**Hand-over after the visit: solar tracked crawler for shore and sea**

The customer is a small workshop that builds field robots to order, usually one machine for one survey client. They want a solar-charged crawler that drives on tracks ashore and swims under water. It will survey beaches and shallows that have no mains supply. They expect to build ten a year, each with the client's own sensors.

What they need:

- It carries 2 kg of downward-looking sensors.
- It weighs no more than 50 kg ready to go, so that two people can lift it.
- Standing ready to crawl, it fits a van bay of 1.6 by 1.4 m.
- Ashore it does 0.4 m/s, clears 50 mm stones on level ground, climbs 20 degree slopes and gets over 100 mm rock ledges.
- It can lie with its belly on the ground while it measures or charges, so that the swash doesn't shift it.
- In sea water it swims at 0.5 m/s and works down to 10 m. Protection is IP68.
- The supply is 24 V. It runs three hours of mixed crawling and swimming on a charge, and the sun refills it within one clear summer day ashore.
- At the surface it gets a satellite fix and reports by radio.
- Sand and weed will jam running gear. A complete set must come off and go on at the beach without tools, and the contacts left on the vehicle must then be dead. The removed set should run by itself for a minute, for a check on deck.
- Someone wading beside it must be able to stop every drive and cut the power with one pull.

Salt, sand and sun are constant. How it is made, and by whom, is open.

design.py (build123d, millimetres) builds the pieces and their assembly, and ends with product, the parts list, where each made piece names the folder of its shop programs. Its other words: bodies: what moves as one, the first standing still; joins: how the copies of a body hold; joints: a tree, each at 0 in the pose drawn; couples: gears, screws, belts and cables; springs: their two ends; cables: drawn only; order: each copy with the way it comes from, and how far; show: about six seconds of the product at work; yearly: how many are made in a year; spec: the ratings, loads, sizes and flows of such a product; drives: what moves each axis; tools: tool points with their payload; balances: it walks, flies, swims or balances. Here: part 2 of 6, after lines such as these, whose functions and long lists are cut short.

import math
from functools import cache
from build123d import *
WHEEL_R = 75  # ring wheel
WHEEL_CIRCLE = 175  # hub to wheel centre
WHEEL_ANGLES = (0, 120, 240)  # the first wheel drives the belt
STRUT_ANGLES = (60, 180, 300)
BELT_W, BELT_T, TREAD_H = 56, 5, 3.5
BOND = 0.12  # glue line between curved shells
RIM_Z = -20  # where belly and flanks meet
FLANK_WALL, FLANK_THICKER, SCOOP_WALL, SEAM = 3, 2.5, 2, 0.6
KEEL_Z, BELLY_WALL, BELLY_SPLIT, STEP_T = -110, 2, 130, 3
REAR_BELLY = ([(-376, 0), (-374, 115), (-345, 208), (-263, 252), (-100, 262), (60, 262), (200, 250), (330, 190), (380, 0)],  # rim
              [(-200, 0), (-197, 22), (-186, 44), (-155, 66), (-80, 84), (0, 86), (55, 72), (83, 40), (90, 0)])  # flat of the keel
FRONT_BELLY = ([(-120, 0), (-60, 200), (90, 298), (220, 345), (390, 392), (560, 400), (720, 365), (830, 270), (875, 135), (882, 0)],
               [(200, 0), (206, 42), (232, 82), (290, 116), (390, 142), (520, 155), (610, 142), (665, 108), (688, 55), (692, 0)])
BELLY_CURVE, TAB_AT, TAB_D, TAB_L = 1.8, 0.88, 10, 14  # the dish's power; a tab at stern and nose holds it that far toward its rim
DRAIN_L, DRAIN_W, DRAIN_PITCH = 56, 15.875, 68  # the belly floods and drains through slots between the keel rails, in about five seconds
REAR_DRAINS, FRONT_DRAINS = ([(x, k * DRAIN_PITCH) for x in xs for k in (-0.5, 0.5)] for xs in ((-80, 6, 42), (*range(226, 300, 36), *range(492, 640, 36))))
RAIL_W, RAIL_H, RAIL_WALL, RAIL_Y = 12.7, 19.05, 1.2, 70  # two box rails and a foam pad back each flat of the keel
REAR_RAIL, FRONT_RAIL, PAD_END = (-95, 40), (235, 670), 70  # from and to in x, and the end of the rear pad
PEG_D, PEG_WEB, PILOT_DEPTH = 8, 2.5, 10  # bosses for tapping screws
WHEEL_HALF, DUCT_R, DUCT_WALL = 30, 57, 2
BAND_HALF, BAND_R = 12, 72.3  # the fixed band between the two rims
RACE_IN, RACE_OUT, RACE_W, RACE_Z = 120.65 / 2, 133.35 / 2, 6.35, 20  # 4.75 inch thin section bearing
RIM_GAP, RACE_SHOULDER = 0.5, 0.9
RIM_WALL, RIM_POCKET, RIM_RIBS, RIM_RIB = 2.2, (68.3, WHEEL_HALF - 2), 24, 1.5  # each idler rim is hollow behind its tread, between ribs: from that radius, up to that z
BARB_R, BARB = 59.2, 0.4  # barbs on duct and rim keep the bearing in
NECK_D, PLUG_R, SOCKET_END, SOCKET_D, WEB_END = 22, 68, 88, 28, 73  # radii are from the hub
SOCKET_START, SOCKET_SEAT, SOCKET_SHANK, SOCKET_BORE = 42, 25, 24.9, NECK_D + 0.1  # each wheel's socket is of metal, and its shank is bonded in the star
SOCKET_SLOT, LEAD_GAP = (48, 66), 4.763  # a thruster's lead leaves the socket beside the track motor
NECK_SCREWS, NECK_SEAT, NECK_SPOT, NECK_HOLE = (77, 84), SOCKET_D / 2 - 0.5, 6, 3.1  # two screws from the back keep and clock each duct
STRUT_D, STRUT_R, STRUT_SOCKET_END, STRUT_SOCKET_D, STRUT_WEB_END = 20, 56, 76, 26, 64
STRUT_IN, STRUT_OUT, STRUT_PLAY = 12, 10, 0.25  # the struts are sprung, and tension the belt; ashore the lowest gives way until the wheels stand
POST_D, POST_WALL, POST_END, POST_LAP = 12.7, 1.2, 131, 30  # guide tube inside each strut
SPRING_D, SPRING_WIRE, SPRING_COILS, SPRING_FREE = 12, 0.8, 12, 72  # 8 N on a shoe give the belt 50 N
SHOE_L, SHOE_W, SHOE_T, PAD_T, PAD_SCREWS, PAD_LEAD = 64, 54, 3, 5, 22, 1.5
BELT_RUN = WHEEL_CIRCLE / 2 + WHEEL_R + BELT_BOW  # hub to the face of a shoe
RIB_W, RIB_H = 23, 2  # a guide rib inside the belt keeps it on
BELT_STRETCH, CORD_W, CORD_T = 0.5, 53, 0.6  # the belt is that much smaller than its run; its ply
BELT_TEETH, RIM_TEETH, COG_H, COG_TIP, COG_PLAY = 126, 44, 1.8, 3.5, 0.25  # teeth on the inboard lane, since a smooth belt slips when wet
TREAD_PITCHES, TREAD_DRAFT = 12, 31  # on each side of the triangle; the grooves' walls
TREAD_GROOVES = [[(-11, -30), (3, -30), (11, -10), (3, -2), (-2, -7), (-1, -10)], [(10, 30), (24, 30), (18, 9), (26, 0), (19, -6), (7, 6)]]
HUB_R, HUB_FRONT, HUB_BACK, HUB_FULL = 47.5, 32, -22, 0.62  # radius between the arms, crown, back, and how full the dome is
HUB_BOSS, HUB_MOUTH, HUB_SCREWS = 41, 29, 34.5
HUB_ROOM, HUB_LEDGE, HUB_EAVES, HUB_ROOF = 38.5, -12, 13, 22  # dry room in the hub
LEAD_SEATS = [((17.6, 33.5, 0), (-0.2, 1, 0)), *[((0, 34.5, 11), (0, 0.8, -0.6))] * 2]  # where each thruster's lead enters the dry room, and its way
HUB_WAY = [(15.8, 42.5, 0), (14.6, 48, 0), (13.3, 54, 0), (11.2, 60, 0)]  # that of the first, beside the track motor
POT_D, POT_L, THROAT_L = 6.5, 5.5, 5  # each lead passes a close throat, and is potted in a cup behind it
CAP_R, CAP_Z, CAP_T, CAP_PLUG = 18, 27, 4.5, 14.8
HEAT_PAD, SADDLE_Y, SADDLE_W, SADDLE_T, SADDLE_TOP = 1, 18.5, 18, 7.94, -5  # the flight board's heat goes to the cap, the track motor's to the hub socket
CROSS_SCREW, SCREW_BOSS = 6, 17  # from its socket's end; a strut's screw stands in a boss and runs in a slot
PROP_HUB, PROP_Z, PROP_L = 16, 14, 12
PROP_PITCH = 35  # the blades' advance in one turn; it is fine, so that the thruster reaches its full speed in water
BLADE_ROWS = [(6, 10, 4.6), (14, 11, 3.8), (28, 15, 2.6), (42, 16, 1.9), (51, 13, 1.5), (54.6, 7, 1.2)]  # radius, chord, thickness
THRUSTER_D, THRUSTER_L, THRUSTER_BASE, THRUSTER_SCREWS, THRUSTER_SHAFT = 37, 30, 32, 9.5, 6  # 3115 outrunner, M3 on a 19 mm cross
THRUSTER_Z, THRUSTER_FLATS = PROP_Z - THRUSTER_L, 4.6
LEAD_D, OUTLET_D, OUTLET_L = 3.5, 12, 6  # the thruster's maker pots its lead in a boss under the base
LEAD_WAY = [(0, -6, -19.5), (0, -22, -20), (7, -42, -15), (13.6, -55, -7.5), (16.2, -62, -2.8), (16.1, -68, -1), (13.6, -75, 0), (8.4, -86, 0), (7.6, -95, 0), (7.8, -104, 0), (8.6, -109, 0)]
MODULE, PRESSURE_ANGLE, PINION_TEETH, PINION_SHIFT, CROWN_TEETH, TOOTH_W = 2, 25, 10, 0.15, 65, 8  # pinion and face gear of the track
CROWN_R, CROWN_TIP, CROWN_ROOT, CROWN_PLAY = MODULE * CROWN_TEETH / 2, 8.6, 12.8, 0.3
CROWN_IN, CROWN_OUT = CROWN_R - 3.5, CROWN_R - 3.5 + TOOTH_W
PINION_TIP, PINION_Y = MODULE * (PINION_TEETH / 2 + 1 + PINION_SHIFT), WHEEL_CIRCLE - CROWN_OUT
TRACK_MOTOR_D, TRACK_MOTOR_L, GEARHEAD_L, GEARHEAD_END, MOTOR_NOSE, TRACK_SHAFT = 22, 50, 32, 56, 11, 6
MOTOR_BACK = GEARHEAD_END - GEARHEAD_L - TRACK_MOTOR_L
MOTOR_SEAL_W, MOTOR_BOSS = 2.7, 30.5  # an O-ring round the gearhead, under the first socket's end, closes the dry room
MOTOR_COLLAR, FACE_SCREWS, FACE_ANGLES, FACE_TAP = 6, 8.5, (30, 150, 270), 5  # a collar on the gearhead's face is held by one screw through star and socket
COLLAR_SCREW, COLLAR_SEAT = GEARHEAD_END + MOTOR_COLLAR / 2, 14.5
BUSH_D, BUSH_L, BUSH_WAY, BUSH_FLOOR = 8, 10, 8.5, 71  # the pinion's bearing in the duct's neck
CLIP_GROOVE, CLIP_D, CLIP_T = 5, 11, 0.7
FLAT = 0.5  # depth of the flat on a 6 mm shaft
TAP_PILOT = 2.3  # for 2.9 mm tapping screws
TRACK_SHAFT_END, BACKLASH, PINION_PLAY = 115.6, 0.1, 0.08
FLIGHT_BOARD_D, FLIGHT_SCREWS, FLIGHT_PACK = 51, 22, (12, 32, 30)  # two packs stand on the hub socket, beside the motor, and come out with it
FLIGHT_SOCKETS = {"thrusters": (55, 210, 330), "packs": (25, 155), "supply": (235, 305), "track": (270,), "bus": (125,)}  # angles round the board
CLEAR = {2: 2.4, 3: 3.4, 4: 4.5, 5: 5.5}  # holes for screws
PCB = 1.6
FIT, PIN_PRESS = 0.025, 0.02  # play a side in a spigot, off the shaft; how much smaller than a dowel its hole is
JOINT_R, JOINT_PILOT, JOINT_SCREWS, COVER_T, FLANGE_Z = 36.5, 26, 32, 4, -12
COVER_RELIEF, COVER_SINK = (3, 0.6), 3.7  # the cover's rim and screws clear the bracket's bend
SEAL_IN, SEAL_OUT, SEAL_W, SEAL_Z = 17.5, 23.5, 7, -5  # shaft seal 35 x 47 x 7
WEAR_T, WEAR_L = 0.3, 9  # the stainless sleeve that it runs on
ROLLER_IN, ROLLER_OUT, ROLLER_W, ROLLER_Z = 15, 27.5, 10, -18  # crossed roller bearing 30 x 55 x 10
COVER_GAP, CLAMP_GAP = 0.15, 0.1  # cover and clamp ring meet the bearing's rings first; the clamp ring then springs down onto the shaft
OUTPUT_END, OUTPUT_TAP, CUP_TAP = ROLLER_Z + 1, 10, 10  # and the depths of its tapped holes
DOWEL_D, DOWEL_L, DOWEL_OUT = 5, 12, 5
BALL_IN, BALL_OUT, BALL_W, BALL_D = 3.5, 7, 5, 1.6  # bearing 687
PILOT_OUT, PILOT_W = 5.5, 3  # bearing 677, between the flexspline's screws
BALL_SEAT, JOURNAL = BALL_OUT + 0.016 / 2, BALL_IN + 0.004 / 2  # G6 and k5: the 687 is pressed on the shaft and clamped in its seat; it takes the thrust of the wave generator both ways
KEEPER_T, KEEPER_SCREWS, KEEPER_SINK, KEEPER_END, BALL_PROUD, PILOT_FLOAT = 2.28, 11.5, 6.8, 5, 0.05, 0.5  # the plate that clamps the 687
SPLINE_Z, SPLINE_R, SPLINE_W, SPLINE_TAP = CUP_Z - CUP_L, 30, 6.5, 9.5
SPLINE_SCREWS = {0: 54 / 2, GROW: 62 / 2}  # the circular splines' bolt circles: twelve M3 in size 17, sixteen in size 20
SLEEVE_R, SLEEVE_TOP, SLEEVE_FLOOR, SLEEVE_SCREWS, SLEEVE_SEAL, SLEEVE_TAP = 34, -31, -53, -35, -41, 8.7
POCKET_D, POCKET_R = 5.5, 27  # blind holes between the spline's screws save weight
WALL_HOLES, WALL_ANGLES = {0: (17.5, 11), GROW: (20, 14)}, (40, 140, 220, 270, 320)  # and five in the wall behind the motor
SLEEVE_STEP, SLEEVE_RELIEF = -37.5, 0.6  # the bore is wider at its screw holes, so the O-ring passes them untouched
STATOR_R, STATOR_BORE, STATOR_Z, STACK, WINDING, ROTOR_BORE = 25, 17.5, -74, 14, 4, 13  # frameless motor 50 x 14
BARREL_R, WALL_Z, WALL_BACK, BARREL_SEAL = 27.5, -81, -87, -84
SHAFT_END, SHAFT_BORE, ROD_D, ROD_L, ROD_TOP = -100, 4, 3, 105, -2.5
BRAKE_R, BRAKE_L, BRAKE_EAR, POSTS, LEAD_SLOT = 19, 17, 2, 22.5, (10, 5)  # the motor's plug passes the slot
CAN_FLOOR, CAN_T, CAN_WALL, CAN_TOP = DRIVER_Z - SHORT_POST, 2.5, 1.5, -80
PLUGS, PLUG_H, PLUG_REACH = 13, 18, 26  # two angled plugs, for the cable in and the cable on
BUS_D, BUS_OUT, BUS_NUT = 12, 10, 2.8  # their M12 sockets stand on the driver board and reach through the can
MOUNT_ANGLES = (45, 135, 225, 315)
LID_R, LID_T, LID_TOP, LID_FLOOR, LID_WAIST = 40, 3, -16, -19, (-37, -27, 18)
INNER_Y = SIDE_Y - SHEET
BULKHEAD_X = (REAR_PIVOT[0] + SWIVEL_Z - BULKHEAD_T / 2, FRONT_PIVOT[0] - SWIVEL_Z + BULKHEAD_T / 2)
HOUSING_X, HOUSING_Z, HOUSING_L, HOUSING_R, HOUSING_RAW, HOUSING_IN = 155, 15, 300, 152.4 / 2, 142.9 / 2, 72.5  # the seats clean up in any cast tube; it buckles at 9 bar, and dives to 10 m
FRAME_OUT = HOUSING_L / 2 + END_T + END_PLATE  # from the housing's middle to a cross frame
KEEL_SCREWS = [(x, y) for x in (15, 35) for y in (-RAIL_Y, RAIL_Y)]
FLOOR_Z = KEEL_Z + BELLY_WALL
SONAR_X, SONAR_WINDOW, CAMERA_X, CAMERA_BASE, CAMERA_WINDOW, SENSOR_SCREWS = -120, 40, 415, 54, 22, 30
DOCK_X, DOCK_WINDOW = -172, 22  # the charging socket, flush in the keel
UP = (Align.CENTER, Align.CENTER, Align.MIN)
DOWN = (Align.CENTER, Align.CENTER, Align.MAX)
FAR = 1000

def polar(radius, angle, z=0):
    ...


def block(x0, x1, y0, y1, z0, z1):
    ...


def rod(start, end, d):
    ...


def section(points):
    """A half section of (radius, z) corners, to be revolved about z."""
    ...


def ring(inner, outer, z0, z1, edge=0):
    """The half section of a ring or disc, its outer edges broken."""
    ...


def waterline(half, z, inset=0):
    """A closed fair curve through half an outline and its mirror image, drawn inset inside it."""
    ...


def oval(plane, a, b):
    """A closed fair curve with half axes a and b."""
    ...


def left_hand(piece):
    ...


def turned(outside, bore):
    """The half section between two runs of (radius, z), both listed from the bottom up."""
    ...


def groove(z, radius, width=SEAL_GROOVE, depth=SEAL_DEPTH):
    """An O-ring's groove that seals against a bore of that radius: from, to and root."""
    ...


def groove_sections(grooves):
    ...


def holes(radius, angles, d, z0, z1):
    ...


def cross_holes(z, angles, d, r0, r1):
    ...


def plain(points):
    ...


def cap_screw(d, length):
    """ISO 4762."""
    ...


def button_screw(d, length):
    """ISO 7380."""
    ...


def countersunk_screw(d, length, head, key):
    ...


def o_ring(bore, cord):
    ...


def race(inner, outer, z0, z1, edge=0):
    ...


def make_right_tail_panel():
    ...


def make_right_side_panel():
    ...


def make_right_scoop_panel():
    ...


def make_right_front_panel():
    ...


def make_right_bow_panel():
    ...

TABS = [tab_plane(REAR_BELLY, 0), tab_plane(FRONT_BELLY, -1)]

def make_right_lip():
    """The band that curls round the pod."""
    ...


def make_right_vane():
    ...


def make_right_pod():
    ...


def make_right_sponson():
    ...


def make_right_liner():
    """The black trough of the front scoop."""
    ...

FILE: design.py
def belly_body(lines, inset):
    """A shallow dish from the flat of the keel up to the rim."""
    rim, keel = lines
    wires = []
    for k in range(7):
        s = (0, 0.22, 0.4, 0.56, 0.72, TAB_AT, 1.04)[k]
        lean = math.atan(0.8 * s ** 0.8)
        half = [(a + (c - a) * s, b + (d - b) * s) for (a, b), (c, d) in zip(keel, rim)]
        wires.append(waterline(half, KEEL_Z + (RIM_Z - KEEL_Z) * s ** BELLY_CURVE + inset * math.cos(lean), inset * math.sin(lean)))
    return Solid.make_loft(wires)


def belly_half(lines, x0, x1, holes, drains, tab):
    outer, inner = (belly_body(lines, inset).faces().sort_by(Axis.Z) for inset in (0, BELLY_WALL))
    with BuildPart() as half:
        add(Solid(Shell([*outer[:2], *inner[:2], Face.make_surface_from_curves(outer[2].edge(), inner[2].edge())])).fix())
        add(block(x0, x1, -FAR, FAR, -FAR, RIM_Z), mode=Mode.INTERSECT)
        add([rod((x, y, KEEL_Z - 1), (x, y, FLOOR_Z + 1), d) for x, y, d in holes] + [Solid.make_cylinder(CLEAR[3] / 2, 6, tab.offset(-2))], mode=Mode.SUBTRACT)
        with BuildSketch(Plane.XY.offset(KEEL_Z - 1)):
            with Locations(*drains):
                SlotOverall(DRAIN_L, DRAIN_W, rotation=90)
        extrude(amount=BELLY_WALL + 2, mode=Mode.SUBTRACT)
    return half.part


BELLY_ENDS = (BELLY_SPLIT - STEP_T - SEAM, BELLY_SPLIT + BOND)
REAR_RAIL_SCREWS = [HOUSING_X - FRAME_OUT - x for x, y in KEEL_SCREWS[::2]]
FRONT_RAIL_SCREWS = [*[HOUSING_X + FRAME_OUT + x for x, y in KEEL_SCREWS[::2]], BULKHEAD_X[1]]
REAR_BELLY_HOLES = [(SONAR_X, 0, SONAR_WINDOW), (DOCK_X, 0, DOCK_WINDOW), *[(x, y, CLEAR[4]) for x in (SONAR_X, DOCK_X) for y in (-SENSOR_SCREWS, SENSOR_SCREWS)],
                    *[(x, y, CLEAR[4]) for x in REAR_RAIL_SCREWS for y in (-RAIL_Y, RAIL_Y)]]
FRONT_BELLY_HOLES = [*[(CAMERA_X, y, CAMERA_WINDOW) for y in (-CAMERA_BASE / 2, CAMERA_BASE / 2)], *[(CAMERA_X + x, 0, CLEAR[4]) for x in (-SENSOR_SCREWS, SENSOR_SCREWS)],
                     *[(x, y, CLEAR[4]) for x in FRONT_RAIL_SCREWS for y in (-RAIL_Y, RAIL_Y)]]


def make_rear_belly():
    return belly_half(REAR_BELLY, -FAR, BELLY_ENDS[0], REAR_BELLY_HOLES, REAR_DRAINS, TABS[0])


def make_front_belly():
    return belly_half(FRONT_BELLY, BELLY_ENDS[1], FAR, FRONT_BELLY_HOLES, FRONT_DRAINS, TABS[1])


def keel_rail(ends, screws):
    """Bonded in the belly, and screwed with it to the chassis. It stands on z = 0."""
    with BuildPart() as rail:
        with BuildSketch(Plane((ends[0], 0, RAIL_H / 2), x_dir=(0, 1, 0), z_dir=(1, 0, 0))):
            Rectangle(RAIL_W, RAIL_H)
            Rectangle(RAIL_W - 2 * RAIL_WALL, RAIL_H - 2 * RAIL_WALL, mode=Mode.SUBTRACT)
        extrude(amount=ends[1] - ends[0])
        with Locations(*[(x, 0, RAIL_H) for x in screws]):
            Hole(CLEAR[4] / 2)
    return rail.part


def make_rear_keel_rail():
    return keel_rail(REAR_RAIL, REAR_RAIL_SCREWS)


def make_front_keel_rail():
    return keel_rail(FRONT_RAIL, FRONT_RAIL_SCREWS)


def keel_pad(outline, rail, drains):
    """Bonded to skin and rails, it takes a stone's load to the rails."""
    with BuildPart() as pad:
        with BuildSketch():
            add(outline)
            with Locations(*[(sum(rail) / 2, y) for y in (-RAIL_Y, RAIL_Y)]):
                Rectangle(rail[1] - rail[0] + 1, RAIL_W, mode=Mode.SUBTRACT)
            with Locations(*drains):
                SlotOverall(DRAIN_L, DRAIN_W, rotation=90, mode=Mode.SUBTRACT)
            with Locations((CAMERA_X, 0)):
                Rectangle(38, 2 * CAMERA_BASE - 10, mode=Mode.SUBTRACT)
                SlotCenterToCenter(2 * SENSOR_SCREWS, 14, mode=Mode.SUBTRACT)
        extrude(amount=RAIL_H)
    return pad.part


def make_rear_keel_pad():
    return keel_pad(Face.make_rect(PAD_END - REAR_RAIL[0], 2 * RAIL_Y - RAIL_W).moved(Pos((PAD_END + REAR_RAIL[0]) / 2, 0)), REAR_RAIL, REAR_DRAINS)


def make_front_keel_pad():
    return keel_pad(Face(waterline(FRONT_BELLY[1], 0, 1)), FRONT_RAIL, FRONT_DRAINS)


def make_belly_screw():
    return button_screw(4, 30)


def make_step_plate():
    """Closes the step between the two belly halves."""
    def outline(lines, inset):
        cut = (belly_body(lines, inset) & block(BELLY_SPLIT, BELLY_SPLIT + 50, -FAR, FAR, -FAR, RIM_Z)).faces().filter_by(Plane.YZ).sort_by(Axis.X)[0]
        return cut.moved(Pos(-BELLY_SPLIT, 0, 0))

    with BuildPart() as plate:
        extrude(outline(FRONT_BELLY, 0), amount=STEP_T, dir=(-1, 0, 0))
        extrude(outline(FRONT_BELLY, 0).moved(Pos(0, 0, 30)) & Face.make_rect(2 * INNER_Y - 30, FAR, Plane.YZ), amount=STEP_T, dir=(-1, 0, 0), mode=Mode.SUBTRACT)
    return plate.part


def make_left_tail_panel():
    return left_hand(make_right_tail_panel())


def make_left_side_panel():
    return left_hand(make_right_side_panel())


def make_left_scoop_panel():
    return left_hand(make_right_scoop_panel())


def make_left_front_panel():
    return left_hand(make_right_front_panel())


def make_left_bow_panel():
    return left_hand(make_right_bow_panel())


def make_left_lip():
    return left_hand(make_right_lip())


def make_left_vane():
    return left_hand(make_right_vane())


def make_left_pod():
    return left_hand(make_right_pod())


def make_left_sponson():
    return left_hand(make_right_sponson())


def make_left_liner():
    return left_hand(make_right_liner())


# ================================================================ Module
BELT_CORNERS = [corner.rotate(Axis.Z, a) for a in WHEEL_ANGLES  # what the belt's bends are drawn about: a wheel's centre, and both ends of a shoe
                for corner in (Vector(polar(WHEEL_CIRCLE, 210)), *(Vector(end * (SHOE_L / 2 - 2), WHEEL_R - BELT_RUN) for end in (-1, 1)))]
BELT_SIDE = sum((b - a).length for a, b in zip(BELT_CORNERS, BELT_CORNERS[1:4]))
CORD_R = 3 * BELT_SIDE / (2 * math.pi * (BELT_TEETH / RIM_TEETH - 1))  # where belt and rim have the same pitch


def d_shaft(d, z0, z1, play=0):
    """A shaft with one flat, or with play the hole for it."""
    return rod((0, 0, z0), (0, 0, z1), d + play) - block(d / 2 - FLAT + play / 2, d, -d, d, z0 - 1, z1 + 1)


def two_flats(z0, z1, play=0):
    """The thruster's shaft, or with play the hole for it."""
    half = (THRUSTER_FLATS + play) / 2
    return rod((0, 0, z0), (0, 0, z1), THRUSTER_SHAFT + play) & block(-half, half, -THRUSTER_SHAFT, THRUSTER_SHAFT, z0, z1)


def channel(points, d, tangents=None):
    path = Edge.make_spline([Vector(p) for p in points], tangents)
    return Solid.sweep(Face(Wire.make_circle(d / 2, Plane(path @ 0, z_dir=path % 0))), path)


def star_patch(crown, end, radius):
    """A quarter of one arm's skin, from the dome out to a round end. It meets its neighbours without a crease."""
    out, across, up, along, side = Vector(polar(1, 60)), Vector(polar(1, 150)), Vector(0, 0, 1), Vector(0, 1, 0), Vector(1, 0, 0)
    tip, lift, lead = along * end, math.copysign(radius, crown), 22
    seam = [up * crown, up * crown + out * HUB_R * HUB_FULL, out * HUB_R + up * crown * HUB_FULL, out * HUB_R]
    steps = [b - a for a, b in zip(seam, seam[1:])] + [Vector()]
    pull = lead * out.Y / (HUB_R * HUB_FULL)
    first = [p + step * pull * (1 - k / 3) + across * lead / 2 for k, (p, step) in enumerate(zip(seam, steps))]
    bend = (first[1] - first[0]) * (1.5 * lead / steps[0].Y)
    ridge = first[0] + Vector(0, bend.Y, bend.Z)
    last = [tip + up * lift, tip + up * lift + side * 0.552 * radius, tip + side * radius + up * 0.552 * lift, tip + side * radius]
    flare = side * 1.5 - along * 8
    second = [ridge, ridge + (last[0] - ridge) * (steps[0].Y / lead / 3) + side * 0.62 * radius, last[2] + flare + up * 0.1 * lift, last[3] + flare]
    return Face.make_bezier_surface([seam, first, second, last])


def along_y(points):
    return Solid.revolve(section(points), 360, Axis.Z).rotate(Axis.X, -90)


STRUT_FLOOR, STRUT_SCREW, POST_PLUG = STRUT_R - STRUT_IN, STRUT_SOCKET_END - CROSS_SCREW, POST_D - 2 * POST_WALL - 0.2


def make_star():
    """Hub with three seats for the wheels' sockets, and three sockets for the struts. Lid, cap, track motor and three potted leads close its dry room."""
    skin = []
    for angles, web, outside, step in ((WHEEL_ANGLES, WEB_END, SOCKET_D, 1), (STRUT_ANGLES, STRUT_WEB_END, STRUT_SOCKET_D, -0.7)):
        half = [star_patch(crown, web, outside / 2 + step) for crown in (HUB_FRONT, HUB_BACK + 1)]
        arm = half + [patch.mirror(Plane.YZ) for patch in half]
        arm.append(Face(Wire([patch.edges().sort_by(Axis.Y)[-1] for patch in arm])))
        skin += [face.rotate(Axis.Z, a) for a in angles for face in arm]
    sockets = [rod((0, STRUT_WEB_END, 0), (0, STRUT_SOCKET_END, 0), STRUT_SOCKET_D).rotate(Axis.Z, a) for a in STRUT_ANGLES]
    shank, guide = SOCKET_SEAT / 2, STRUT_D / 2 + STRUT_PLAY
    wheel_cuts = [along_y([(0, SOCKET_START), (shank, SOCKET_START), (shank, WEB_END - 0.4), (shank + 0.4, WEB_END), (0, WEB_END)])]
    strut_cuts = [along_y([(POST_PLUG / 2, STRUT_FLOOR), (guide, STRUT_FLOOR), (guide, STRUT_SOCKET_END - 0.6), (guide + 0.6, STRUT_SOCKET_END), (0, STRUT_SOCKET_END), (0, STRUT_FLOOR + POST_LAP),
                           (POST_PLUG / 2 - 0.6, STRUT_FLOOR + POST_LAP), (POST_PLUG / 2, STRUT_FLOOR + POST_LAP - 1)]), rod((0, STRUT_SCREW, -STRUT_D / 2 + 1), (0, STRUT_SCREW, -SCREW_BOSS), TAP_PILOT)]
    seats = [Plane(spot, z_dir=way) for spot, way in LEAD_SEATS]
    throat = LEAD_D / 2 + 0.15
    pot = Solid.revolve(section([(0, -4), (POT_D / 2, -4), (POT_D / 2, POT_L), (throat, POT_L), (throat, POT_L + THROAT_L), (0, POT_L + THROAT_L)]), 360, Axis.Z)
    with BuildPart() as star:
        add(Solid(Shell(skin)).fix())
        add([*sockets, rod((0, 0, HUB_BACK), (0, 0, 0), 2 * HUB_BOSS)])
        add([rod((0, STRUT_SCREW, 0), (0, STRUT_SCREW, -SCREW_BOSS), PEG_D).rotate(Axis.Z, a) for a in STRUT_ANGLES])
        revolve(section([(0, HUB_BACK), (HUB_MOUTH + 0.6, HUB_BACK), (HUB_MOUTH, HUB_BACK + 1.5), (HUB_MOUTH, HUB_LEDGE), (HUB_ROOM, HUB_LEDGE), (HUB_ROOM, HUB_EAVES),
                         (FLIGHT_BOARD_D / 2 + 0.3, HUB_ROOF), (CAP_PLUG + 0.2, HUB_ROOF), (CAP_PLUG + 0.2, CAP_Z), (CAP_R + 0.1, CAP_Z),
                         (CAP_R + 0.1, HUB_FRONT + 1), (0, HUB_FRONT + 1)]), Axis.Z, mode=Mode.SUBTRACT)
        add(rod((0, MOTOR_BOSS, 0), (0, SOCKET_START, 0), TRACK_MOTOR_D + 6))
        add([Solid.make_cylinder(POT_D / 2 + 1.75, POT_L + 3, seat).rotate(Axis.Z, a) for seat, a in zip(seats[1:], WHEEL_ANGLES[1:])])
        add([pot.moved(Location(seat)).rotate(Axis.Z, a) for seat, a in zip(seats, WHEEL_ANGLES)], mode=Mode.SUBTRACT)
        add(channel(HUB_WAY, LEAD_D + 0.6), mode=Mode.SUBTRACT)
        for angles, cuts in ((WHEEL_ANGLES, wheel_cuts), (STRUT_ANGLES, strut_cuts)):
            add([cut.rotate(Axis.Z, a) for a in angles for cut in cuts], mode=Mode.SUBTRACT)
        add([rod((0, 0, 0), (0, SOCKET_START, 0), TRACK_MOTOR_D + 0.2), rod((0, SOCKET_START - MOTOR_SEAL_W, 0), (0, SOCKET_START, 0), 2 * shank)], mode=Mode.SUBTRACT)
        add([rod((0, COLLAR_SCREW, z), (0, COLLAR_SCREW, HUB_BACK), d) for z, d in ((0, CLEAR[3]), (-COLLAR_SEAT, 6.5))], mode=Mode.SUBTRACT)
        with Locations((0, 0, HUB_BACK)):
            with PolarLocations(HUB_SCREWS, 6):
                Cylinder(2.5, 7, align=UP, mode=Mode.SUBTRACT)  # heat-set inserts
        with Locations((-FLIGHT_SCREWS, 0, HUB_ROOF), (FLIGHT_SCREWS, 0, HUB_ROOF)):
            Cylinder(TAP_PILOT / 2, 5.5, align=UP, mode=Mode.SUBTRACT)
    return star.part

SOCKET_OUTSIDE = [(SOCKET_SHANK / 2 - 0.3, SOCKET_START), (SOCKET_SHANK / 2, SOCKET_START + 0.3), (SOCKET_SHANK / 2, WEB_END), (SOCKET_D / 2, WEB_END), (SOCKET_D / 2, SOCKET_END - 0.4),
                  (SOCKET_D / 2 - 0.4, SOCKET_END)]
SOCKET_INSIDE = [(SOCKET_BORE / 2, SOCKET_START), (SOCKET_BORE / 2, SOCKET_END - 0.6), (SOCKET_BORE / 2 + 0.6, SOCKET_END)]


def make_wheel_socket():
    """Takes a duct's neck, and the first also the track motor. It stands along z from the hub's centre; +y is the module's back."""
    with BuildPart() as socket:
        revolve(turned(SOCKET_OUTSIDE, SOCKET_INSIDE), Axis.Z)
        for z in NECK_SCREWS:
            add(cross_holes(z, (90,), NECK_HOLE, 0, SOCKET_D) + cross_holes(z, (90,), NECK_SPOT, NECK_SEAT, SOCKET_D), mode=Mode.SUBTRACT)
        add(cross_holes(COLLAR_SCREW, (90,), NECK_HOLE, 0, SOCKET_D), mode=Mode.SUBTRACT)
        with BuildSketch(Plane((0, 0, sum(SOCKET_SLOT) / 2), x_dir=(0, 0, 1), z_dir=(1, 0, 0))):
            SlotOverall(SOCKET_SLOT[1] - SOCKET_SLOT[0], LEAD_GAP)
        extrude(amount=SOCKET_D, mode=Mode.SUBTRACT)
    return socket.part


def make_lead_potting():
    """The lead's jacket ends in it, so it seals each core."""
    return race(LEAD_D / 2, POT_D / 2 - FIT, 0, POT_L)


CAP_FOOT, CAP_TOP = HUB_ROOF + HEAT_PAD, CAP_Z + CAP_T
CAP_OUTSIDE = [(CAP_PLUG - 0.5, CAP_FOOT), (CAP_PLUG, CAP_FOOT + 0.5), (CAP_PLUG, CAP_Z), (CAP_R, CAP_Z), (CAP_R, CAP_TOP - 1), (CAP_R - 1, CAP_TOP)]


def make_hub_cap():
    """The heat sink of the flight board; the water washes it."""
    return plain([(0, CAP_FOOT), *CAP_OUTSIDE, (0, CAP_TOP)])


def make_board_pad():
    return race(0, CAP_PLUG - 1, HUB_ROOF, CAP_FOOT)


def make_motor_saddle():
    """Stands on the hub socket, under the track motor."""
    with BuildPart() as saddle:
        with BuildSketch(Plane.XZ):
            with Locations((0, (LID_TOP + SADDLE_TOP) / 2)):
                Rectangle(SADDLE_W, SADDLE_TOP - LID_TOP)
            Circle(TRACK_MOTOR_D / 2 + HEAT_PAD, mode=Mode.SUBTRACT)
        extrude(amount=SADDLE_T, dir=(0, 1, 0))
    return saddle.part


def make_motor_pad():
    with BuildPart() as pad:
        with BuildSketch(Plane.XZ):
            Circle(TRACK_MOTOR_D / 2 + HEAT_PAD)
            Circle(TRACK_MOTOR_D / 2, mode=Mode.SUBTRACT)
            with Locations((0, (LID_TOP + SADDLE_TOP) / 2)):
                Rectangle(SADDLE_W, SADDLE_TOP - LID_TOP, mode=Mode.INTERSECT)
        extrude(amount=SADDLE_T, dir=(0, 1, 0))
    return pad.part


DUCT_BARB = [(BARB_R - 0.2, WHEEL_HALF), (BARB_R + BARB, WHEEL_HALF - 1.2), (BARB_R + BARB, WHEEL_HALF - 1.6)]
DUCT_GROOVE = (RACE_Z + RACE_W - 0.1, DUCT_BARB[-1][1])


def make_duct():
    """Fixed ring with its neck, the motor's strut and mount, and the seats of both rims. The hub lies toward -y."""
    seat = RACE_IN
    half = [(DUCT_R, WHEEL_HALF - 1.5), (DUCT_R + 1.2, WHEEL_HALF), *DUCT_BARB,
            (BARB_R, DUCT_GROOVE[1]), (BARB_R, DUCT_GROOVE[0]), (seat - 0.4, DUCT_GROOVE[0]), (seat, RACE_Z + RACE_W - 0.5), (seat, RACE_Z), (seat + RACE_SHOULDER, RACE_Z),
            (seat + RACE_SHOULDER, RACE_Z - 2), (DUCT_R + DUCT_WALL, RACE_Z - 5), (DUCT_R + DUCT_WALL, 1), (BAND_R - 1.7, 1), (BAND_R - 1.7, BAND_HALF), (BAND_R, BAND_HALF)]
    neck_end, pocket = PLUG_R - WHEEL_CIRCLE, PINION_TIP + 0.6
    inside = Solid.make_cylinder(BAND_R - 1.2, 40, Plane.XY.offset(-20))
    with BuildPart() as duct:
        revolve(section(half + [(r, -z) for r, z in half[::-1]]), Axis.Z)
        root = [(DUCT_R + 1, 1 - BAND_HALF), (CROWN_IN - 1, 1 - BAND_HALF), (CROWN_IN - 1, 1 - CROWN_TIP), (BAND_R - 1, 1 - CROWN_TIP), (BAND_R - 1, BAND_HALF - 1), (DUCT_R + 1, BAND_HALF - 1)]
        add(Solid.revolve(section(root), 56, Axis.Z).rotate(Axis.Z, -118))  # root of the neck
        add(along_y([(0, neck_end), (NECK_D / 2 - 0.6, neck_end), (NECK_D / 2, neck_end + 0.6), (NECK_D / 2, 1.6 - BAND_R), (0, 1.6 - BAND_R)]) - inside)
        add(Solid.make_loft([oval(Plane.XZ.offset(y), wide, high) for y, wide, high in ((65, 24, 11.6), (74, 18.6, 11.5), (86, 11.8, 11.3))]) - inside)
        revolve(section([(0, THRUSTER_Z), (THRUSTER_D / 2, THRUSTER_Z), (THRUSTER_D / 2, THRUSTER_Z - 8), (THRUSTER_D / 2 - 4, THRUSTER_Z - 12), (0, THRUSTER_Z - 12)]), Axis.Z)
        add(Solid.make_loft([oval(Plane((x, -y, z), x_dir=(1, 0, 0), z_dir=(0, -1, 0)), wide, high)
                             for x, y, z, wide, high in ((0, 12, -21.5, 8, 5), (0, 24, -20.5, 8.5, 5.5), (3.5, 42, -15, 10, 6.5), (7, 60, -7, 15.5, 8))])
            & Solid.make_cylinder(DUCT_R + 1, 60, Plane.XY.offset(-30)))
        add(rod((0, -DUCT_R - DUCT_WALL, 0), (0, -CROWN_OUT - 0.5, 0), 2 * pocket), mode=Mode.SUBTRACT)  # room for the pinion and its clip
        add(block(-pocket, pocket, -CROWN_OUT - 0.5, -DUCT_R - DUCT_WALL, -CROWN_ROOT - 1, 0) & Solid.make_cylinder(BAND_R - 1.7, 40, Plane.XY.offset(-20)), mode=Mode.SUBTRACT)
        for start, d in ((-CROWN_R, TRACK_SHAFT + 0.6), (-BUSH_FLOOR, BUSH_D), (-BUSH_FLOOR - BUSH_L, BUSH_WAY)):
            add(rod((0, start, 0), (0, neck_end, 0), d), mode=Mode.SUBTRACT)
        add(channel(LEAD_WAY, LEAD_D + 0.6), mode=Mode.SUBTRACT)
        with Locations((0, 0, THRUSTER_Z)):
            Cylinder(OUTLET_D / 2 + 0.5, OUTLET_L + 0.5, align=DOWN, mode=Mode.SUBTRACT)
            Box(LEAD_D + 1, THRUSTER_BASE / 2 - 1, OUTLET_L - 2, align=(Align.CENTER, Align.MAX, Align.MAX), mode=Mode.SUBTRACT)  # the lead is fed in here as the thruster comes down
        with Locations(*[Pos(x, 0, THRUSTER_Z - 12) * Rot(180, 0, 0) for x in (-THRUSTER_SCREWS, THRUSTER_SCREWS)]):
            CounterBoreHole(1.7, 3, 3.5, 12)
        add([rod((0, y - WHEEL_CIRCLE, 0), (0, y - WHEEL_CIRCLE, -NECK_D), TAP_PILOT) for y in NECK_SCREWS], mode=Mode.SUBTRACT)
    return duct.part


RIM_EDGE, RIM_SEAT = BAND_HALF + RIM_GAP, RACE_OUT - 0.02
RIM_OUTSIDE = [(WHEEL_R - 0.5, RIM_EDGE), (WHEEL_R, RIM_EDGE + 0.5), (WHEEL_R, WHEEL_HALF - 1.5), (WHEEL_R - 1.5, WHEEL_HALF)]
RIM_GROOVE = (RACE_Z, RACE_Z + RACE_W + 0.1, RIM_SEAT)
RIM_MOUTH = [(RACE_OUT - BARB, RIM_GROOVE[1] + 0.8), (RIM_SEAT + 0.5, WHEEL_HALF)]
RIM_BORE = [(RACE_OUT - 1.5, RACE_Z), (RIM_SEAT, RACE_Z), (RIM_SEAT, RIM_GROOVE[1]), (RACE_OUT - BARB, RIM_GROOVE[1]), *RIM_MOUTH]
IDLER_BORE = [(WHEEL_R - RIM_WALL, RIM_EDGE), (WHEEL_R - RIM_WALL, RACE_Z - 2), (RACE_OUT - 1.5, RACE_Z - 2), *RIM_BORE]


def make_idler_rim():
    (inner, top), outer = RIM_POCKET, WHEEL_R - RIM_WALL
    with BuildPart() as rim:
        revolve(turned(RIM_OUTSIDE, IDLER_BORE), Axis.Z)
        with BuildSketch(Plane.XY.offset(top)):
            Circle(outer)
            Circle(inner, mode=Mode.SUBTRACT)
            with PolarLocations(outer, RIM_RIBS):
                Rectangle(2 * (outer - inner) + 1, RIM_RIB, mode=Mode.SUBTRACT)
        extrude(amount=RACE_Z - 2 - top, mode=Mode.SUBTRACT)
    return rim.part


def cog(play=0):
    """A tooth of the drive rim, or with play the belt's groove for it. It points to +x, and the cord lies at x = 0."""
    tip, foot, half = WHEEL_R + COG_H + play - CORD_R, WHEEL_R - 1 - CORD_R, COG_TIP / 2 + play
    wide = half + (tip - foot) * math.tan(math.radians(20))
    return Face(Wire.make_polygon([(foot, -wide), (tip, -half), (tip, half), (foot, wide)]))


PINION_BASE = MODULE * PINION_TEETH / 2 * math.cos(math.radians(PRESSURE_ANGLE))


def half_tooth(r):
    """Half the angle that a tooth of the pinion takes up at that radius, in radians."""
    pressure, roll = math.radians(PRESSURE_ANGLE), math.acos(min(PINION_BASE / r, 1))
    return (math.pi / 2 + 2 * PINION_SHIFT * math.tan(pressure) - BACKLASH / MODULE) / PINION_TEETH + math.tan(pressure) - pressure - math.tan(roll) + roll


def crown_gap(radius):
    """The section of a gap in the face gear: at each radius, the rack that rolls on the pinion there."""
    rolling = radius * PINION_TEETH / CROWN_TEETH
    slope, half = math.tan(math.acos(PINION_BASE / rolling)), rolling * half_tooth(rolling) + CROWN_PLAY / 2
    return Wire.make_polygon([(side * (half - (z - rolling) * slope), radius, z) for side, z in ((-1, CROWN_ROOT), (-1, CROWN_TIP - 0.3), (1, CROWN_TIP - 0.3), (1, CROWN_ROOT))])


def make_drive_rim():
    """Rim with a face gear on its inner side, and teeth for the belt round it."""
    gap = Solid.make_loft([crown_gap(r) for r in (CROWN_IN - 0.3, CROWN_R, CROWN_OUT + 0.2)])
    with BuildPart() as rim:
        revolve(turned(RIM_OUTSIDE, [(CROWN_OUT + 1, RIM_EDGE), (CROWN_OUT + 1, CROWN_ROOT + 0.5), (CROWN_OUT, CROWN_ROOT + 0.5), (CROWN_OUT, CROWN_TIP), (CROWN_IN, CROWN_TIP), (CROWN_IN, CROWN_ROOT + 3),
                                     (RACE_OUT - 1.5, CROWN_ROOT + 5), *RIM_BORE]), Axis.Z)
        with PolarLocations(0, CROWN_TEETH):
            add(gap, mode=Mode.SUBTRACT)
        with BuildSketch(Plane.XY.offset(RIM_EDGE + 1)):
            with PolarLocations(CORD_R, RIM_TEETH):
                add(cog())
        extrude(amount=BELT_W / 2 - RIM_EDGE - 1)
    return rim.part


def make_pinion():
    """One tooth points to +x, over the flat."""
    pitch, step = MODULE * PINION_TEETH / 2, 360 / PINION_TEETH
    root = pitch - MODULE * (1.25 - PINION_SHIFT)
    flank = [(r, math.degrees(half_tooth(r))) for r in (PINION_BASE, (PINION_BASE + pitch) / 2, pitch, (pitch + PINION_TIP) / 2, PINION_TIP)]
    with BuildPart() as pinion:
        with BuildSketch():
            with BuildLine():
                for a in (k * step for k in range(PINION_TEETH)):
                    for side in (-1, 1):
                        Spline([polar(r, a + side * half) for r, half in flank])
                    ThreePointArc(polar(PINION_TIP, a - flank[-1][1]), polar(PINION_TIP, a), polar(PINION_TIP, a + flank[-1][1]))
                    ThreePointArc(polar(PINION_BASE, a + flank[0][1]), polar(root, a + step / 2), polar(PINION_BASE, a + step - flank[0][1]))
            make_face()
        extrude(amount=TOOTH_W)
        add(d_shaft(TRACK_SHAFT, 0, TOOTH_W, PINION_PLAY), mode=Mode.SUBTRACT)
    return pinion.part


def make_track_motor():
    """Motor, gearhead, and a nose with the shaft's seal."""
    r, joint, end = TRACK_MOTOR_D / 2, GEARHEAD_END - GEARHEAD_L, PLUG_R - 0.2
    with BuildPart() as case:
        revolve([ring(0, r, MOTOR_BACK, joint, 0.5), ring(0, r, joint, GEARHEAD_END, 0.3), ring(0, MOTOR_NOSE / 2, GEARHEAD_END, end)], Axis.Z)
        add([rod((0, 0, GEARHEAD_END - 10), (0, 0, end), TRACK_SHAFT + 0.1), *holes(FACE_SCREWS, FACE_ANGLES, 2, GEARHEAD_END - FACE_TAP, GEARHEAD_END)], mode=Mode.SUBTRACT)
    return case.part


COLLAR_OUTSIDE = [(TRACK_MOTOR_D / 2, 0), (TRACK_MOTOR_D / 2, MOTOR_COLLAR - 0.3), (TRACK_MOTOR_D / 2 - 0.3, MOTOR_COLLAR)]
COLLAR_BORE, COLLAR_NOTCH = MOTOR_NOSE + 0.1, 9.5


def make_motor_collar():
    """Takes the track motor's torque, and the sea's push on it. The thruster's lead passes its notch."""
    with BuildPart() as collar:
        revolve(turned(COLLAR_OUTSIDE, [(COLLAR_BORE / 2, 0), (COLLAR_BORE / 2, MOTOR_COLLAR)]), Axis.Z)
        add(holes(FACE_SCREWS, FACE_ANGLES, CLEAR[2], 0, MOTOR_COLLAR) + cross_holes(MOTOR_COLLAR / 2, (180,), 3, 0, TRACK_MOTOR_D), mode=Mode.SUBTRACT)
        with BuildSketch():
            SlotCenterPoint((0, TRACK_MOTOR_D / 2 + 2), (0, COLLAR_NOTCH), LEAD_GAP)
        extrude(amount=MOTOR_COLLAR, mode=Mode.SUBTRACT)
    return collar.part


def make_gearhead_screw():
    return cap_screw(2, 10)


def make_motor_seal():
    return o_ring(21.5, 2)


def make_track_shaft():
    """The pinion lies between the end of its flat and a clip."""
    clip, r = PINION_Y + TOOTH_W, TRACK_SHAFT / 2
    with BuildPart() as shaft:
        revolve(section([(0, GEARHEAD_END - 9.9), (r, GEARHEAD_END - 9.9), (r, clip), (CLIP_GROOVE / 2, clip), (CLIP_GROOVE / 2, clip + CLIP_T + 0.05), (r, clip + CLIP_T + 0.05),
                         (r, TRACK_SHAFT_END - 0.7), (r - 0.7, TRACK_SHAFT_END), (0, TRACK_SHAFT_END)]), Axis.Z)
        add(block(r - FLAT, r, -r, r, PINION_Y, TRACK_SHAFT_END), mode=Mode.SUBTRACT)
    return shaft.part


def make_pinion_clip():
    """It opens toward +x."""
    with BuildPart() as clip:
        revolve(ring(CLIP_GROOVE / 2, CLIP_D / 2, 0, CLIP_T), Axis.Z)
        add(block(0, CLIP_D, -0.42 * CLIP_GROOVE, 0.42 * CLIP_GROOVE, 0, CLIP_T), mode=Mode.SUBTRACT)
    return clip.part


def make_pinion_bush():
    return race(TRACK_SHAFT / 2 + 0.03, BUSH_D / 2 + 0.02, 0, BUSH_L, 0.4)


def make_flight_board():
    """Speed controllers, flight controller and radio. Its sockets hang below z = 0, and its top is a heat spreader."""
    with BuildPart() as board:
        Cylinder(FLIGHT_BOARD_D / 2, PCB, align=UP)
        with GridLocations(2 * FLIGHT_SCREWS, 0, 2, 1):
            Hole(1.6)
        Box(12, 12, 2, align=DOWN)
        with Locations(*[Rot(0, 0, a) * Pos(FLIGHT_SCREWS, 0) for a in sum(FLIGHT_SOCKETS.values(), ())]):
            Box(6, 7, 4, align=DOWN)
    return board.part


def make_flight_battery():
    with BuildPart() as pack:
        Box(*FLIGHT_PACK, align=UP)
        fillet(pack.edges().filter_by(Axis.Z), 2)
    return pack.part


LIP_BACK, LIP_FACE, LIP_IN = RACE_Z + RACE_W, WHEEL_HALF + 0.5, BARB_R + 0.05
LIP_OUTSIDE = [(RACE_IN + 2, LIP_BACK), (RACE_IN + 2.5, LIP_BACK + 0.6), (RACE_OUT - 0.8, LIP_BACK + 0.6), (RACE_OUT - 0.8, LIP_FACE - 1), (RACE_OUT - 1.8, LIP_FACE)]
LIP_BORE = [(LIP_IN + 0.5, LIP_BACK), (LIP_IN, LIP_BACK + 0.8), (LIP_IN, WHEEL_HALF - 1.65), (LIP_IN + BARB + 0.1, WHEEL_HALF - 1.65), (LIP_IN + BARB + 0.1, LIP_FACE - 1), (LIP_IN + 1.5, LIP_FACE)]


def make_lip_ring():
    """Snaps over the duct's barb and holds the bearing's inner ring."""
    with BuildPart() as lip:
        revolve(turned(LIP_OUTSIDE, LIP_BORE), Axis.Z)
    return lip.part


def make_wheel_bearing_inner():
    return race(RACE_IN, RACE_IN + 2.9, RACE_Z, RACE_Z + RACE_W)


def make_wheel_bearing_outer():
    return race(RACE_IN + 3, RACE_OUT, RACE_Z, RACE_Z + RACE_W, 0.4)


def make_thruster_stator():
    with BuildPart() as stator:
        revolve(section([(3.05, 0), (THRUSTER_BASE / 2, 0), (THRUSTER_BASE / 2, 5), (6, 5), (6, 7), (15.5, 7), (15.5, 24), (3.05, 24)]), Axis.Z)
        Cylinder(OUTLET_D / 2, OUTLET_L, align=DOWN)
        with PolarLocations(THRUSTER_SCREWS, 4):
            Cylinder(1.5, 4.5, align=UP, mode=Mode.SUBTRACT)
    return stator.part


def make_thruster_rotor():
    with BuildPart() as rotor:
        revolve(section([(0, 1), (3, 1), (3, 24.5), (16, 24.5), (16, 6), (THRUSTER_D / 2, 6), (THRUSTER_D / 2, 25), (15, 28.5), (7, 28.5), (7, THRUSTER_L), (0, THRUSTER_L)]), Axis.Z)
        add(two_flats(THRUSTER_L, THRUSTER_L + 6))
        add(rod((0, 0, THRUSTER_L - 2), (0, 0, THRUSTER_L + 6), 3), mode=Mode.SUBTRACT)
    return rotor.part


def make_propeller():
    blade = Solid.make_loft([oval(Plane((r, 0, PROP_L / 2), x_dir=(0, 2 * math.pi * r, PROP_PITCH), z_dir=(1, 0, 0)), chord / 2, thick / 2)
                             for r, chord, thick in BLADE_ROWS])
    with BuildPart() as propeller:
        Cylinder(PROP_HUB / 2, PROP_L, align=UP)
        fillet(propeller.edges().group_by(Axis.Z)[-1], 2.5)
        with PolarLocations(0, 3):
            add(blade)
        add(two_flats(0, 6.3, 0.2), mode=Mode.SUBTRACT)
        with Locations((0, 0, PROP_L)):
            CounterBoreHole(1.7, 2.9, 3)
    return propeller.part


def make_left_propeller():
    """One of a module's three turns the other way, so that their torques can cancel."""
    return left_hand(make_propeller())


STRUT_TOP = BELT_RUN - PAD_T
SPRING_L = STRUT_TOP - SHOE_T - POST_END


def make_strut():
    """Carries a shoe behind a run of the belt; it stands along z from the hub's centre, and slides in its socket and on its post."""
    neck = STRUT_TOP - SHOE_T
    with BuildPart() as strut:
        with BuildSketch(Plane.XZ):
            with BuildLine():
                Polyline((SHOE_W / 2 - 1, neck), (0, neck), (0, STRUT_R), (STRUT_D / 2 - 0.6, STRUT_R), (STRUT_D / 2, STRUT_R + 0.6), (STRUT_D / 2, STRUT_TOP - 22))
                TangentArc((STRUT_D / 2, STRUT_TOP - 22), (SHOE_W / 2 - 1, neck - 1), tangent=(0, 1))
                Line((SHOE_W / 2 - 1, neck - 1), (SHOE_W / 2 - 1, neck))
            make_face()
        revolve(axis=Axis.Z)
        with BuildSketch(Plane.XY.offset(STRUT_TOP)):
            RectangleRounded(SHOE_L, SHOE_W, 3)
        extrude(amount=-SHOE_T)
        bore = POST_D / 2 + STRUT_PLAY
        revolve(section([(0, STRUT_R), (bore + 0.6, STRUT_R), (bore, STRUT_R + 0.6), (bore, neck), (0, neck)]), Axis.Z, mode=Mode.SUBTRACT)
        with BuildSketch(Plane((0, 0, STRUT_SCREW), x_dir=(0, 0, 1), z_dir=(0, 1, 0))):
            SlotCenterPoint(((STRUT_IN - STRUT_OUT) / 2, 0), (STRUT_IN + 0.5, 0), CLEAR[3])
            with Locations((POST_END + 12 - STRUT_SCREW, 0)):
                Circle(2)  # lets water and sand out
        extrude(amount=STRUT_D, mode=Mode.SUBTRACT)
        with Locations((-PAD_SCREWS / 2, 0, STRUT_TOP), (PAD_SCREWS / 2, 0, STRUT_TOP)):
            Hole(TAP_PILOT / 2, 10.5)
    return strut.part


def make_strut_post():
    return race(POST_D / 2 - POST_WALL, POST_D / 2, 0, POST_END - STRUT_FLOOR)


def make_strut_spring():
    return race(SPRING_D / 2 - SPRING_WIRE, SPRING_D / 2, 0, SPRING_L)


def make_shoe():
    with BuildPart() as shoe:
        with BuildSketch():
            RectangleRounded(SHOE_L, SHOE_W, 3)
        extrude(amount=PAD_T)
        with Locations(*[Pos(side * SHOE_L / 2, 0, PAD_T) * Rot(0, 45, 0) for side in (-1, 1)]):
            Box(PAD_LEAD * math.sqrt(2), SHOE_W + 2, PAD_LEAD * math.sqrt(2), mode=Mode.SUBTRACT)  # leads the belt on
        with Locations((0, 0, PAD_T)):
            Box(SHOE_L, RIB_W + 1, RIB_H + 0.3, align=DOWN, mode=Mode.SUBTRACT)
        with Locations((-PAD_SCREWS / 2, 0, PAD_T - RIB_H - 0.3), (PAD_SCREWS / 2, 0, PAD_T - RIB_H - 0.3)):
            CounterSinkHole(1.6, 3.1, counter_sink_angle=90)
    return shoe.part


def belt_loop(radius):
    """The outline round wheels and shoes that lies that far from the wheel centres."""
    return Face(Wire.make_polygon(BELT_CORNERS).offset_2d(radius))


def on_belt(run, radius):
    """The place that far along the belt from where it leaves a wheel: x along the belt, z outward."""
    for a, b, c in zip(BELT_CORNERS, BELT_CORNERS[1:], BELT_CORNERS[2:]):
        way, straight = (b - a).normalized(), (b - a).length
        length = straight + radius * math.radians(way.get_angle(c - b))
        if run <= length:
            ahead = way.rotate(Axis.Z, math.degrees(max(run - straight, 0) / radius))
            out = Vector(ahead.Y, -ahead.X, 0)
            return Plane(a + way * min(run, straight) + out * radius, x_dir=ahead, z_dir=out)
        run -= length


def tread_places():
    """Where each pair of tread grooves lies."""
    outer = WHEEL_R + BELT_T + TREAD_H
    pitch = (BELT_SIDE + 2 * math.pi * outer / 3) / TREAD_PITCHES
    return [(on_belt(k * pitch + shift, outer), shift, i) for k in range(TREAD_PITCHES) for i, shift in enumerate((2, 17))]


def tread_grooves():
    mouths = [Face(Wire.make_polygon([(x, y, 0.2) for x, y in outline]).offset_2d(0.8, kind=Kind.INTERSECTION)) for outline in TREAD_GROOVES]
    cuts = [extrude(mouth, amount=TREAD_H + 0.2, dir=(0, 0, -1), taper=TREAD_DRAFT, mode=Mode.PRIVATE) for mouth in mouths]
    one_side = [cuts[k].moved(Location(plane) * Pos(-shift, 0, 0)) for plane, shift, k in tread_places()]
    return [groove.rotate(Axis.Z, a) for a in WHEEL_ANGLES for groove in one_side]


def make_belt_ply():
    """It reaches the belt's inboard edge, where the mould holds it."""
    with BuildPart() as ply:
        extrude((belt_loop(CORD_R + CORD_T / 2) - belt_loop(CORD_R - CORD_T / 2)).moved(Pos(0, 0, -BELT_W / 2)), amount=CORD_W, dir=(0, 0, 1))
    return ply.part


def make_belt():
    pitch, third = 2 * math.pi * CORD_R / RIM_TEETH, BELT_TEETH // 3
    kink = math.radians((BELT_CORNERS[1] - BELT_CORNERS[0]).get_angle(Vector(1, 0, 0)))
    first = (BELT_SIDE / 2 + kink * CORD_R) % pitch  # a groove lies in the middle of each shoe and wheel
    grooves = [cog(COG_PLAY).moved(Location(Plane(spot.origin, x_dir=spot.z_dir, z_dir=(0, 0, 1)))) for spot in (on_belt(first + k * pitch, CORD_R) for k in range(third))]
    lane = belt_loop(WHEEL_R - BELT_STRETCH)
    toothed = lane.fuse(*[groove.rotate(Axis.Z, a) for a in WHEEL_ANGLES for groove in grooves]).clean().face()
    with BuildPart() as belt:
        extrude(belt_loop(WHEEL_R + BELT_T + TREAD_H), amount=BELT_W / 2, both=True)
        extrude(lane.moved(Pos(0, 0, RIB_W / 2)), amount=BELT_W, dir=(0, 0, 1), mode=Mode.SUBTRACT)
        extrude(toothed.moved(Pos(0, 0, -RIB_W / 2)), amount=BELT_W, dir=(0, 0, -1), mode=Mode.SUBTRACT)
        extrude(belt_loop(WHEEL_R - RIB_H), amount=BELT_W, both=True, mode=Mode.SUBTRACT)
        add([*tread_grooves(), make_belt_ply()], mode=Mode.SUBTRACT)
    return belt.part


def make_shoe_screw():
    return countersunk_screw(2.9, 9.5, 5.5, 2)


# ================================================================ Joint: lift, swivel and module turn share it
def wider(points, grow):
    return [(r + grow, z) for r, z in points]


def cup_angles(grow):
    """The screws of the flexspline."""
    return range(0, 360, 45 if grow else 60)


def spline_angles(grow):
    """The circular spline has a screw in every hole: friction holds 130 N m in size 17, and 200 in size 20."""
    return [a + half * cup_angles(grow).step / 2 for a in cup_angles(grow) for half in (0, 1)]


def gap_angles(grow):
    return [a + cup_angles(grow).step / 4 for a in spline_angles(grow)]


def sleeve_angles(grow):
    return gap_angles(grow)[::4]


def pocket_angles(grow):
    return [a for a in gap_angles(grow) if a not in sleeve_angles(grow)]


COVER_SEAL, GEAR_TOP, GEAR_END = -5.9, -COVER_T - COVER_GAP, SPLINE_Z - 6


def cover_section(grow):
    """Outside, bore and grooves, as for all turned pieces of the joint."""
    outside = [(ROLLER_OUT - 0.4, ROLLER_Z + ROLLER_W), (ROLLER_OUT - FIT, ROLLER_Z + ROLLER_W + 0.4), (ROLLER_OUT - FIT, -COVER_T), (JOINT_R, -COVER_T), (JOINT_R, -COVER_RELIEF[1]),
               (JOINT_R - COVER_RELIEF[0], 0), (JOINT_PILOT - 0.1, 0), (JOINT_PILOT - 0.1, SEAL_Z + SEAL_W - 0.5), (JOINT_PILOT - 0.6, SEAL_Z + SEAL_W)]
    bore = [(22, ROLLER_Z + ROLLER_W), (22, SEAL_Z), (SEAL_OUT, SEAL_Z), (SEAL_OUT, SEAL_Z + SEAL_W - 0.8), (SEAL_OUT + 0.3, SEAL_Z + SEAL_W)]
    return wider(outside, grow), wider(bore, grow), [groove(COVER_SEAL, ROLLER_OUT + grow)]


def make_joint_cover(grow=0):
    """Clamps the crossed roller bearing and carries the shaft seal."""
    outside, bore, grooves = cover_section(grow)
    with BuildPart() as cover:
        revolve(turned(outside, bore), Axis.Z)
        revolve(groove_sections(grooves), Axis.Z, mode=Mode.SUBTRACT)
        add(holes(JOINT_SCREWS + grow, MOUNT_ANGLES, CLEAR[4], -COVER_T, 0), mode=Mode.SUBTRACT)
        with PolarLocations(JOINT_SCREWS + grow, 2):
            CounterSinkHole(CLEAR[3] / 2, COVER_SINK, COVER_T, 90)
    return cover.part


def gear_section(grow):
    step = SLEEVE_R + SLEEVE_RELIEF - 2 * FIT
    outside = [(SLEEVE_R - 0.6, GEAR_END), (SLEEVE_R - FIT, GEAR_END + 1.5), (SLEEVE_R - FIT, SLEEVE_STEP - 1), (step, SLEEVE_STEP + 0.3), (step, SLEEVE_TOP), (JOINT_R, SLEEVE_TOP), (JOINT_R, GEAR_TOP)]
    bore = [(SPLINE_R + 0.5, GEAR_END), (SPLINE_R, GEAR_END + 0.5), (SPLINE_R, SPLINE_Z), (23, SPLINE_Z), (23, ROLLER_Z), (ROLLER_OUT, ROLLER_Z), (ROLLER_OUT, GEAR_TOP - 0.5), (ROLLER_OUT + 0.3, GEAR_TOP)]
    grooves = [(SLEEVE_TOP + 2, FLANGE_Z, ROLLER_OUT + 1.8 + grow), (SLEEVE_TOP + 2, ROLLER_Z - 2.5, 25 + grow), groove(SLEEVE_SEAL, SLEEVE_R + grow)]
    return wider(outside, grow), wider(bore, grow), grooves


def make_gear_housing(grow=0):
    outside, bore, grooves = gear_section(grow)
    with BuildPart() as housing:
        revolve(turned(outside, bore), Axis.Z)
        revolve(groove_sections(grooves), Axis.Z, mode=Mode.SUBTRACT)
        add(holes(JOINT_SCREWS + grow, MOUNT_ANGLES, 4, FLANGE_Z, 0) + holes(JOINT_SCREWS + grow, (0, 180), 3, FLANGE_Z, 0), mode=Mode.SUBTRACT)
        add(holes(SPLINE_SCREWS[grow], spline_angles(grow), 3, SPLINE_Z, SPLINE_Z + SPLINE_TAP), mode=Mode.SUBTRACT)
        add(holes(POCKET_R + grow, pocket_angles(grow), POCKET_D, SPLINE_Z, SPLINE_Z + SPLINE_TAP), mode=Mode.SUBTRACT)
        add(cross_holes(SLEEVE_SCREWS, sleeve_angles(grow), 3, SLEEVE_R - SLEEVE_TAP + grow, JOINT_R + grow), mode=Mode.SUBTRACT)
    return housing.part


BALL_Z, LEAD_Y = WALL_Z + BALL_PROUD - BALL_W, BRAKE_R + LEAD_SLOT[1] / 2

BALL_BORE = [(BALL_OUT - 1.5, WALL_BACK), (BALL_OUT - 1.5, BALL_Z), (BALL_SEAT, BALL_Z), (BALL_SEAT, WALL_Z - 0.3), (BALL_OUT + 0.3, WALL_Z)]


def motor_section(grow):
    mouth = SLEEVE_R + SLEEVE_RELIEF
    outside = [(BARREL_R - 0.5, WALL_BACK), (BARREL_R - FIT, WALL_BACK + 1), (BARREL_R - FIT, SLEEVE_FLOOR - 2), (JOINT_R - 1, SLEEVE_FLOOR - 2), (JOINT_R, SLEEVE_FLOOR - 1), (JOINT_R, SLEEVE_TOP)]
    bore = [(STATOR_R - 0.8, WALL_Z), (STATOR_R - 0.8, STATOR_Z), (STATOR_R + FIT, STATOR_Z), (STATOR_R + FIT, SLEEVE_FLOOR - 0.5), (STATOR_R + 0.5, SLEEVE_FLOOR), (SLEEVE_R, SLEEVE_FLOOR),
            (SLEEVE_R, SLEEVE_STEP - 1.7), (mouth, SLEEVE_STEP), (mouth, SLEEVE_TOP - 0.6), (mouth + 0.3, SLEEVE_TOP)]
    return wider(outside, grow), BALL_BORE + wider(bore, grow), [groove(BARREL_SEAL, BARREL_R + grow)]


def make_motor_housing(grow=0):
    outside, bore, grooves = motor_section(grow)
    with BuildPart() as housing:
        revolve(turned(outside, bore), Axis.Z)
        revolve(groove_sections(grooves), Axis.Z, mode=Mode.SUBTRACT)
        add(holes(POSTS + grow, (0, 180), 3, WALL_BACK, WALL_Z) + holes(KEEPER_SCREWS, (0, 180), 3, WALL_BACK, WALL_Z), mode=Mode.SUBTRACT)
        add(holes(WALL_HOLES[grow][0], WALL_ANGLES, WALL_HOLES[grow][1], WALL_BACK, WALL_Z), mode=Mode.SUBTRACT)
        add(cross_holes(SLEEVE_SCREWS, sleeve_angles(grow), CLEAR[3], SLEEVE_R - 1 + grow, JOINT_R + 1 + grow), mode=Mode.SUBTRACT)
        with BuildSketch(Plane((0, LEAD_Y + grow, WALL_BACK))):
            SlotOverall(*LEAD_SLOT)
        extrude(amount=WALL_Z - WALL_BACK, mode=Mode.SUBTRACT)
    return housing.part


CAN_END, BUS_HOLE = CAN_FLOOR - CAN_T, BUS_D + 0.2


def can_section(grow):
    outside = [(BARREL_R + CAN_WALL - 0.8, CAN_END), (BARREL_R + CAN_WALL, CAN_END + 0.8), (BARREL_R + CAN_WALL, CAN_TOP)]
    return wider(outside, grow), [(0, CAN_END), (0, CAN_FLOOR), *wider([(BARREL_R, CAN_FLOOR), (BARREL_R, CAN_TOP - 1.2), (BARREL_R + 0.5, CAN_TOP)], grow)]


def make_joint_can(grow=0):
    """Covers brake and driver, and sheds their heat to the water."""
    with BuildPart() as can:
        revolve(turned(*can_section(grow)), Axis.Z)
        add(holes(POSTS + grow, (0, 180), CLEAR[3], CAN_END, CAN_FLOOR) + holes(PLUGS, (90, 270), BUS_HOLE, CAN_END, CAN_FLOOR), mode=Mode.SUBTRACT)
    return can.part


SHAFT_TIP, PILOT_RELIEF = OUTPUT_END + PILOT_W, PILOT_OUT - 0.75
LAND_R, LAND_TOP = SEAL_IN - WEAR_T, SEAL_Z + SEAL_W + 0.3
DOWEL_HOLE, DOWEL_DEPTH = DOWEL_D + 0.03, DOWEL_L - DOWEL_OUT + 1
ROD_HOLE = ROD_D + 0.03
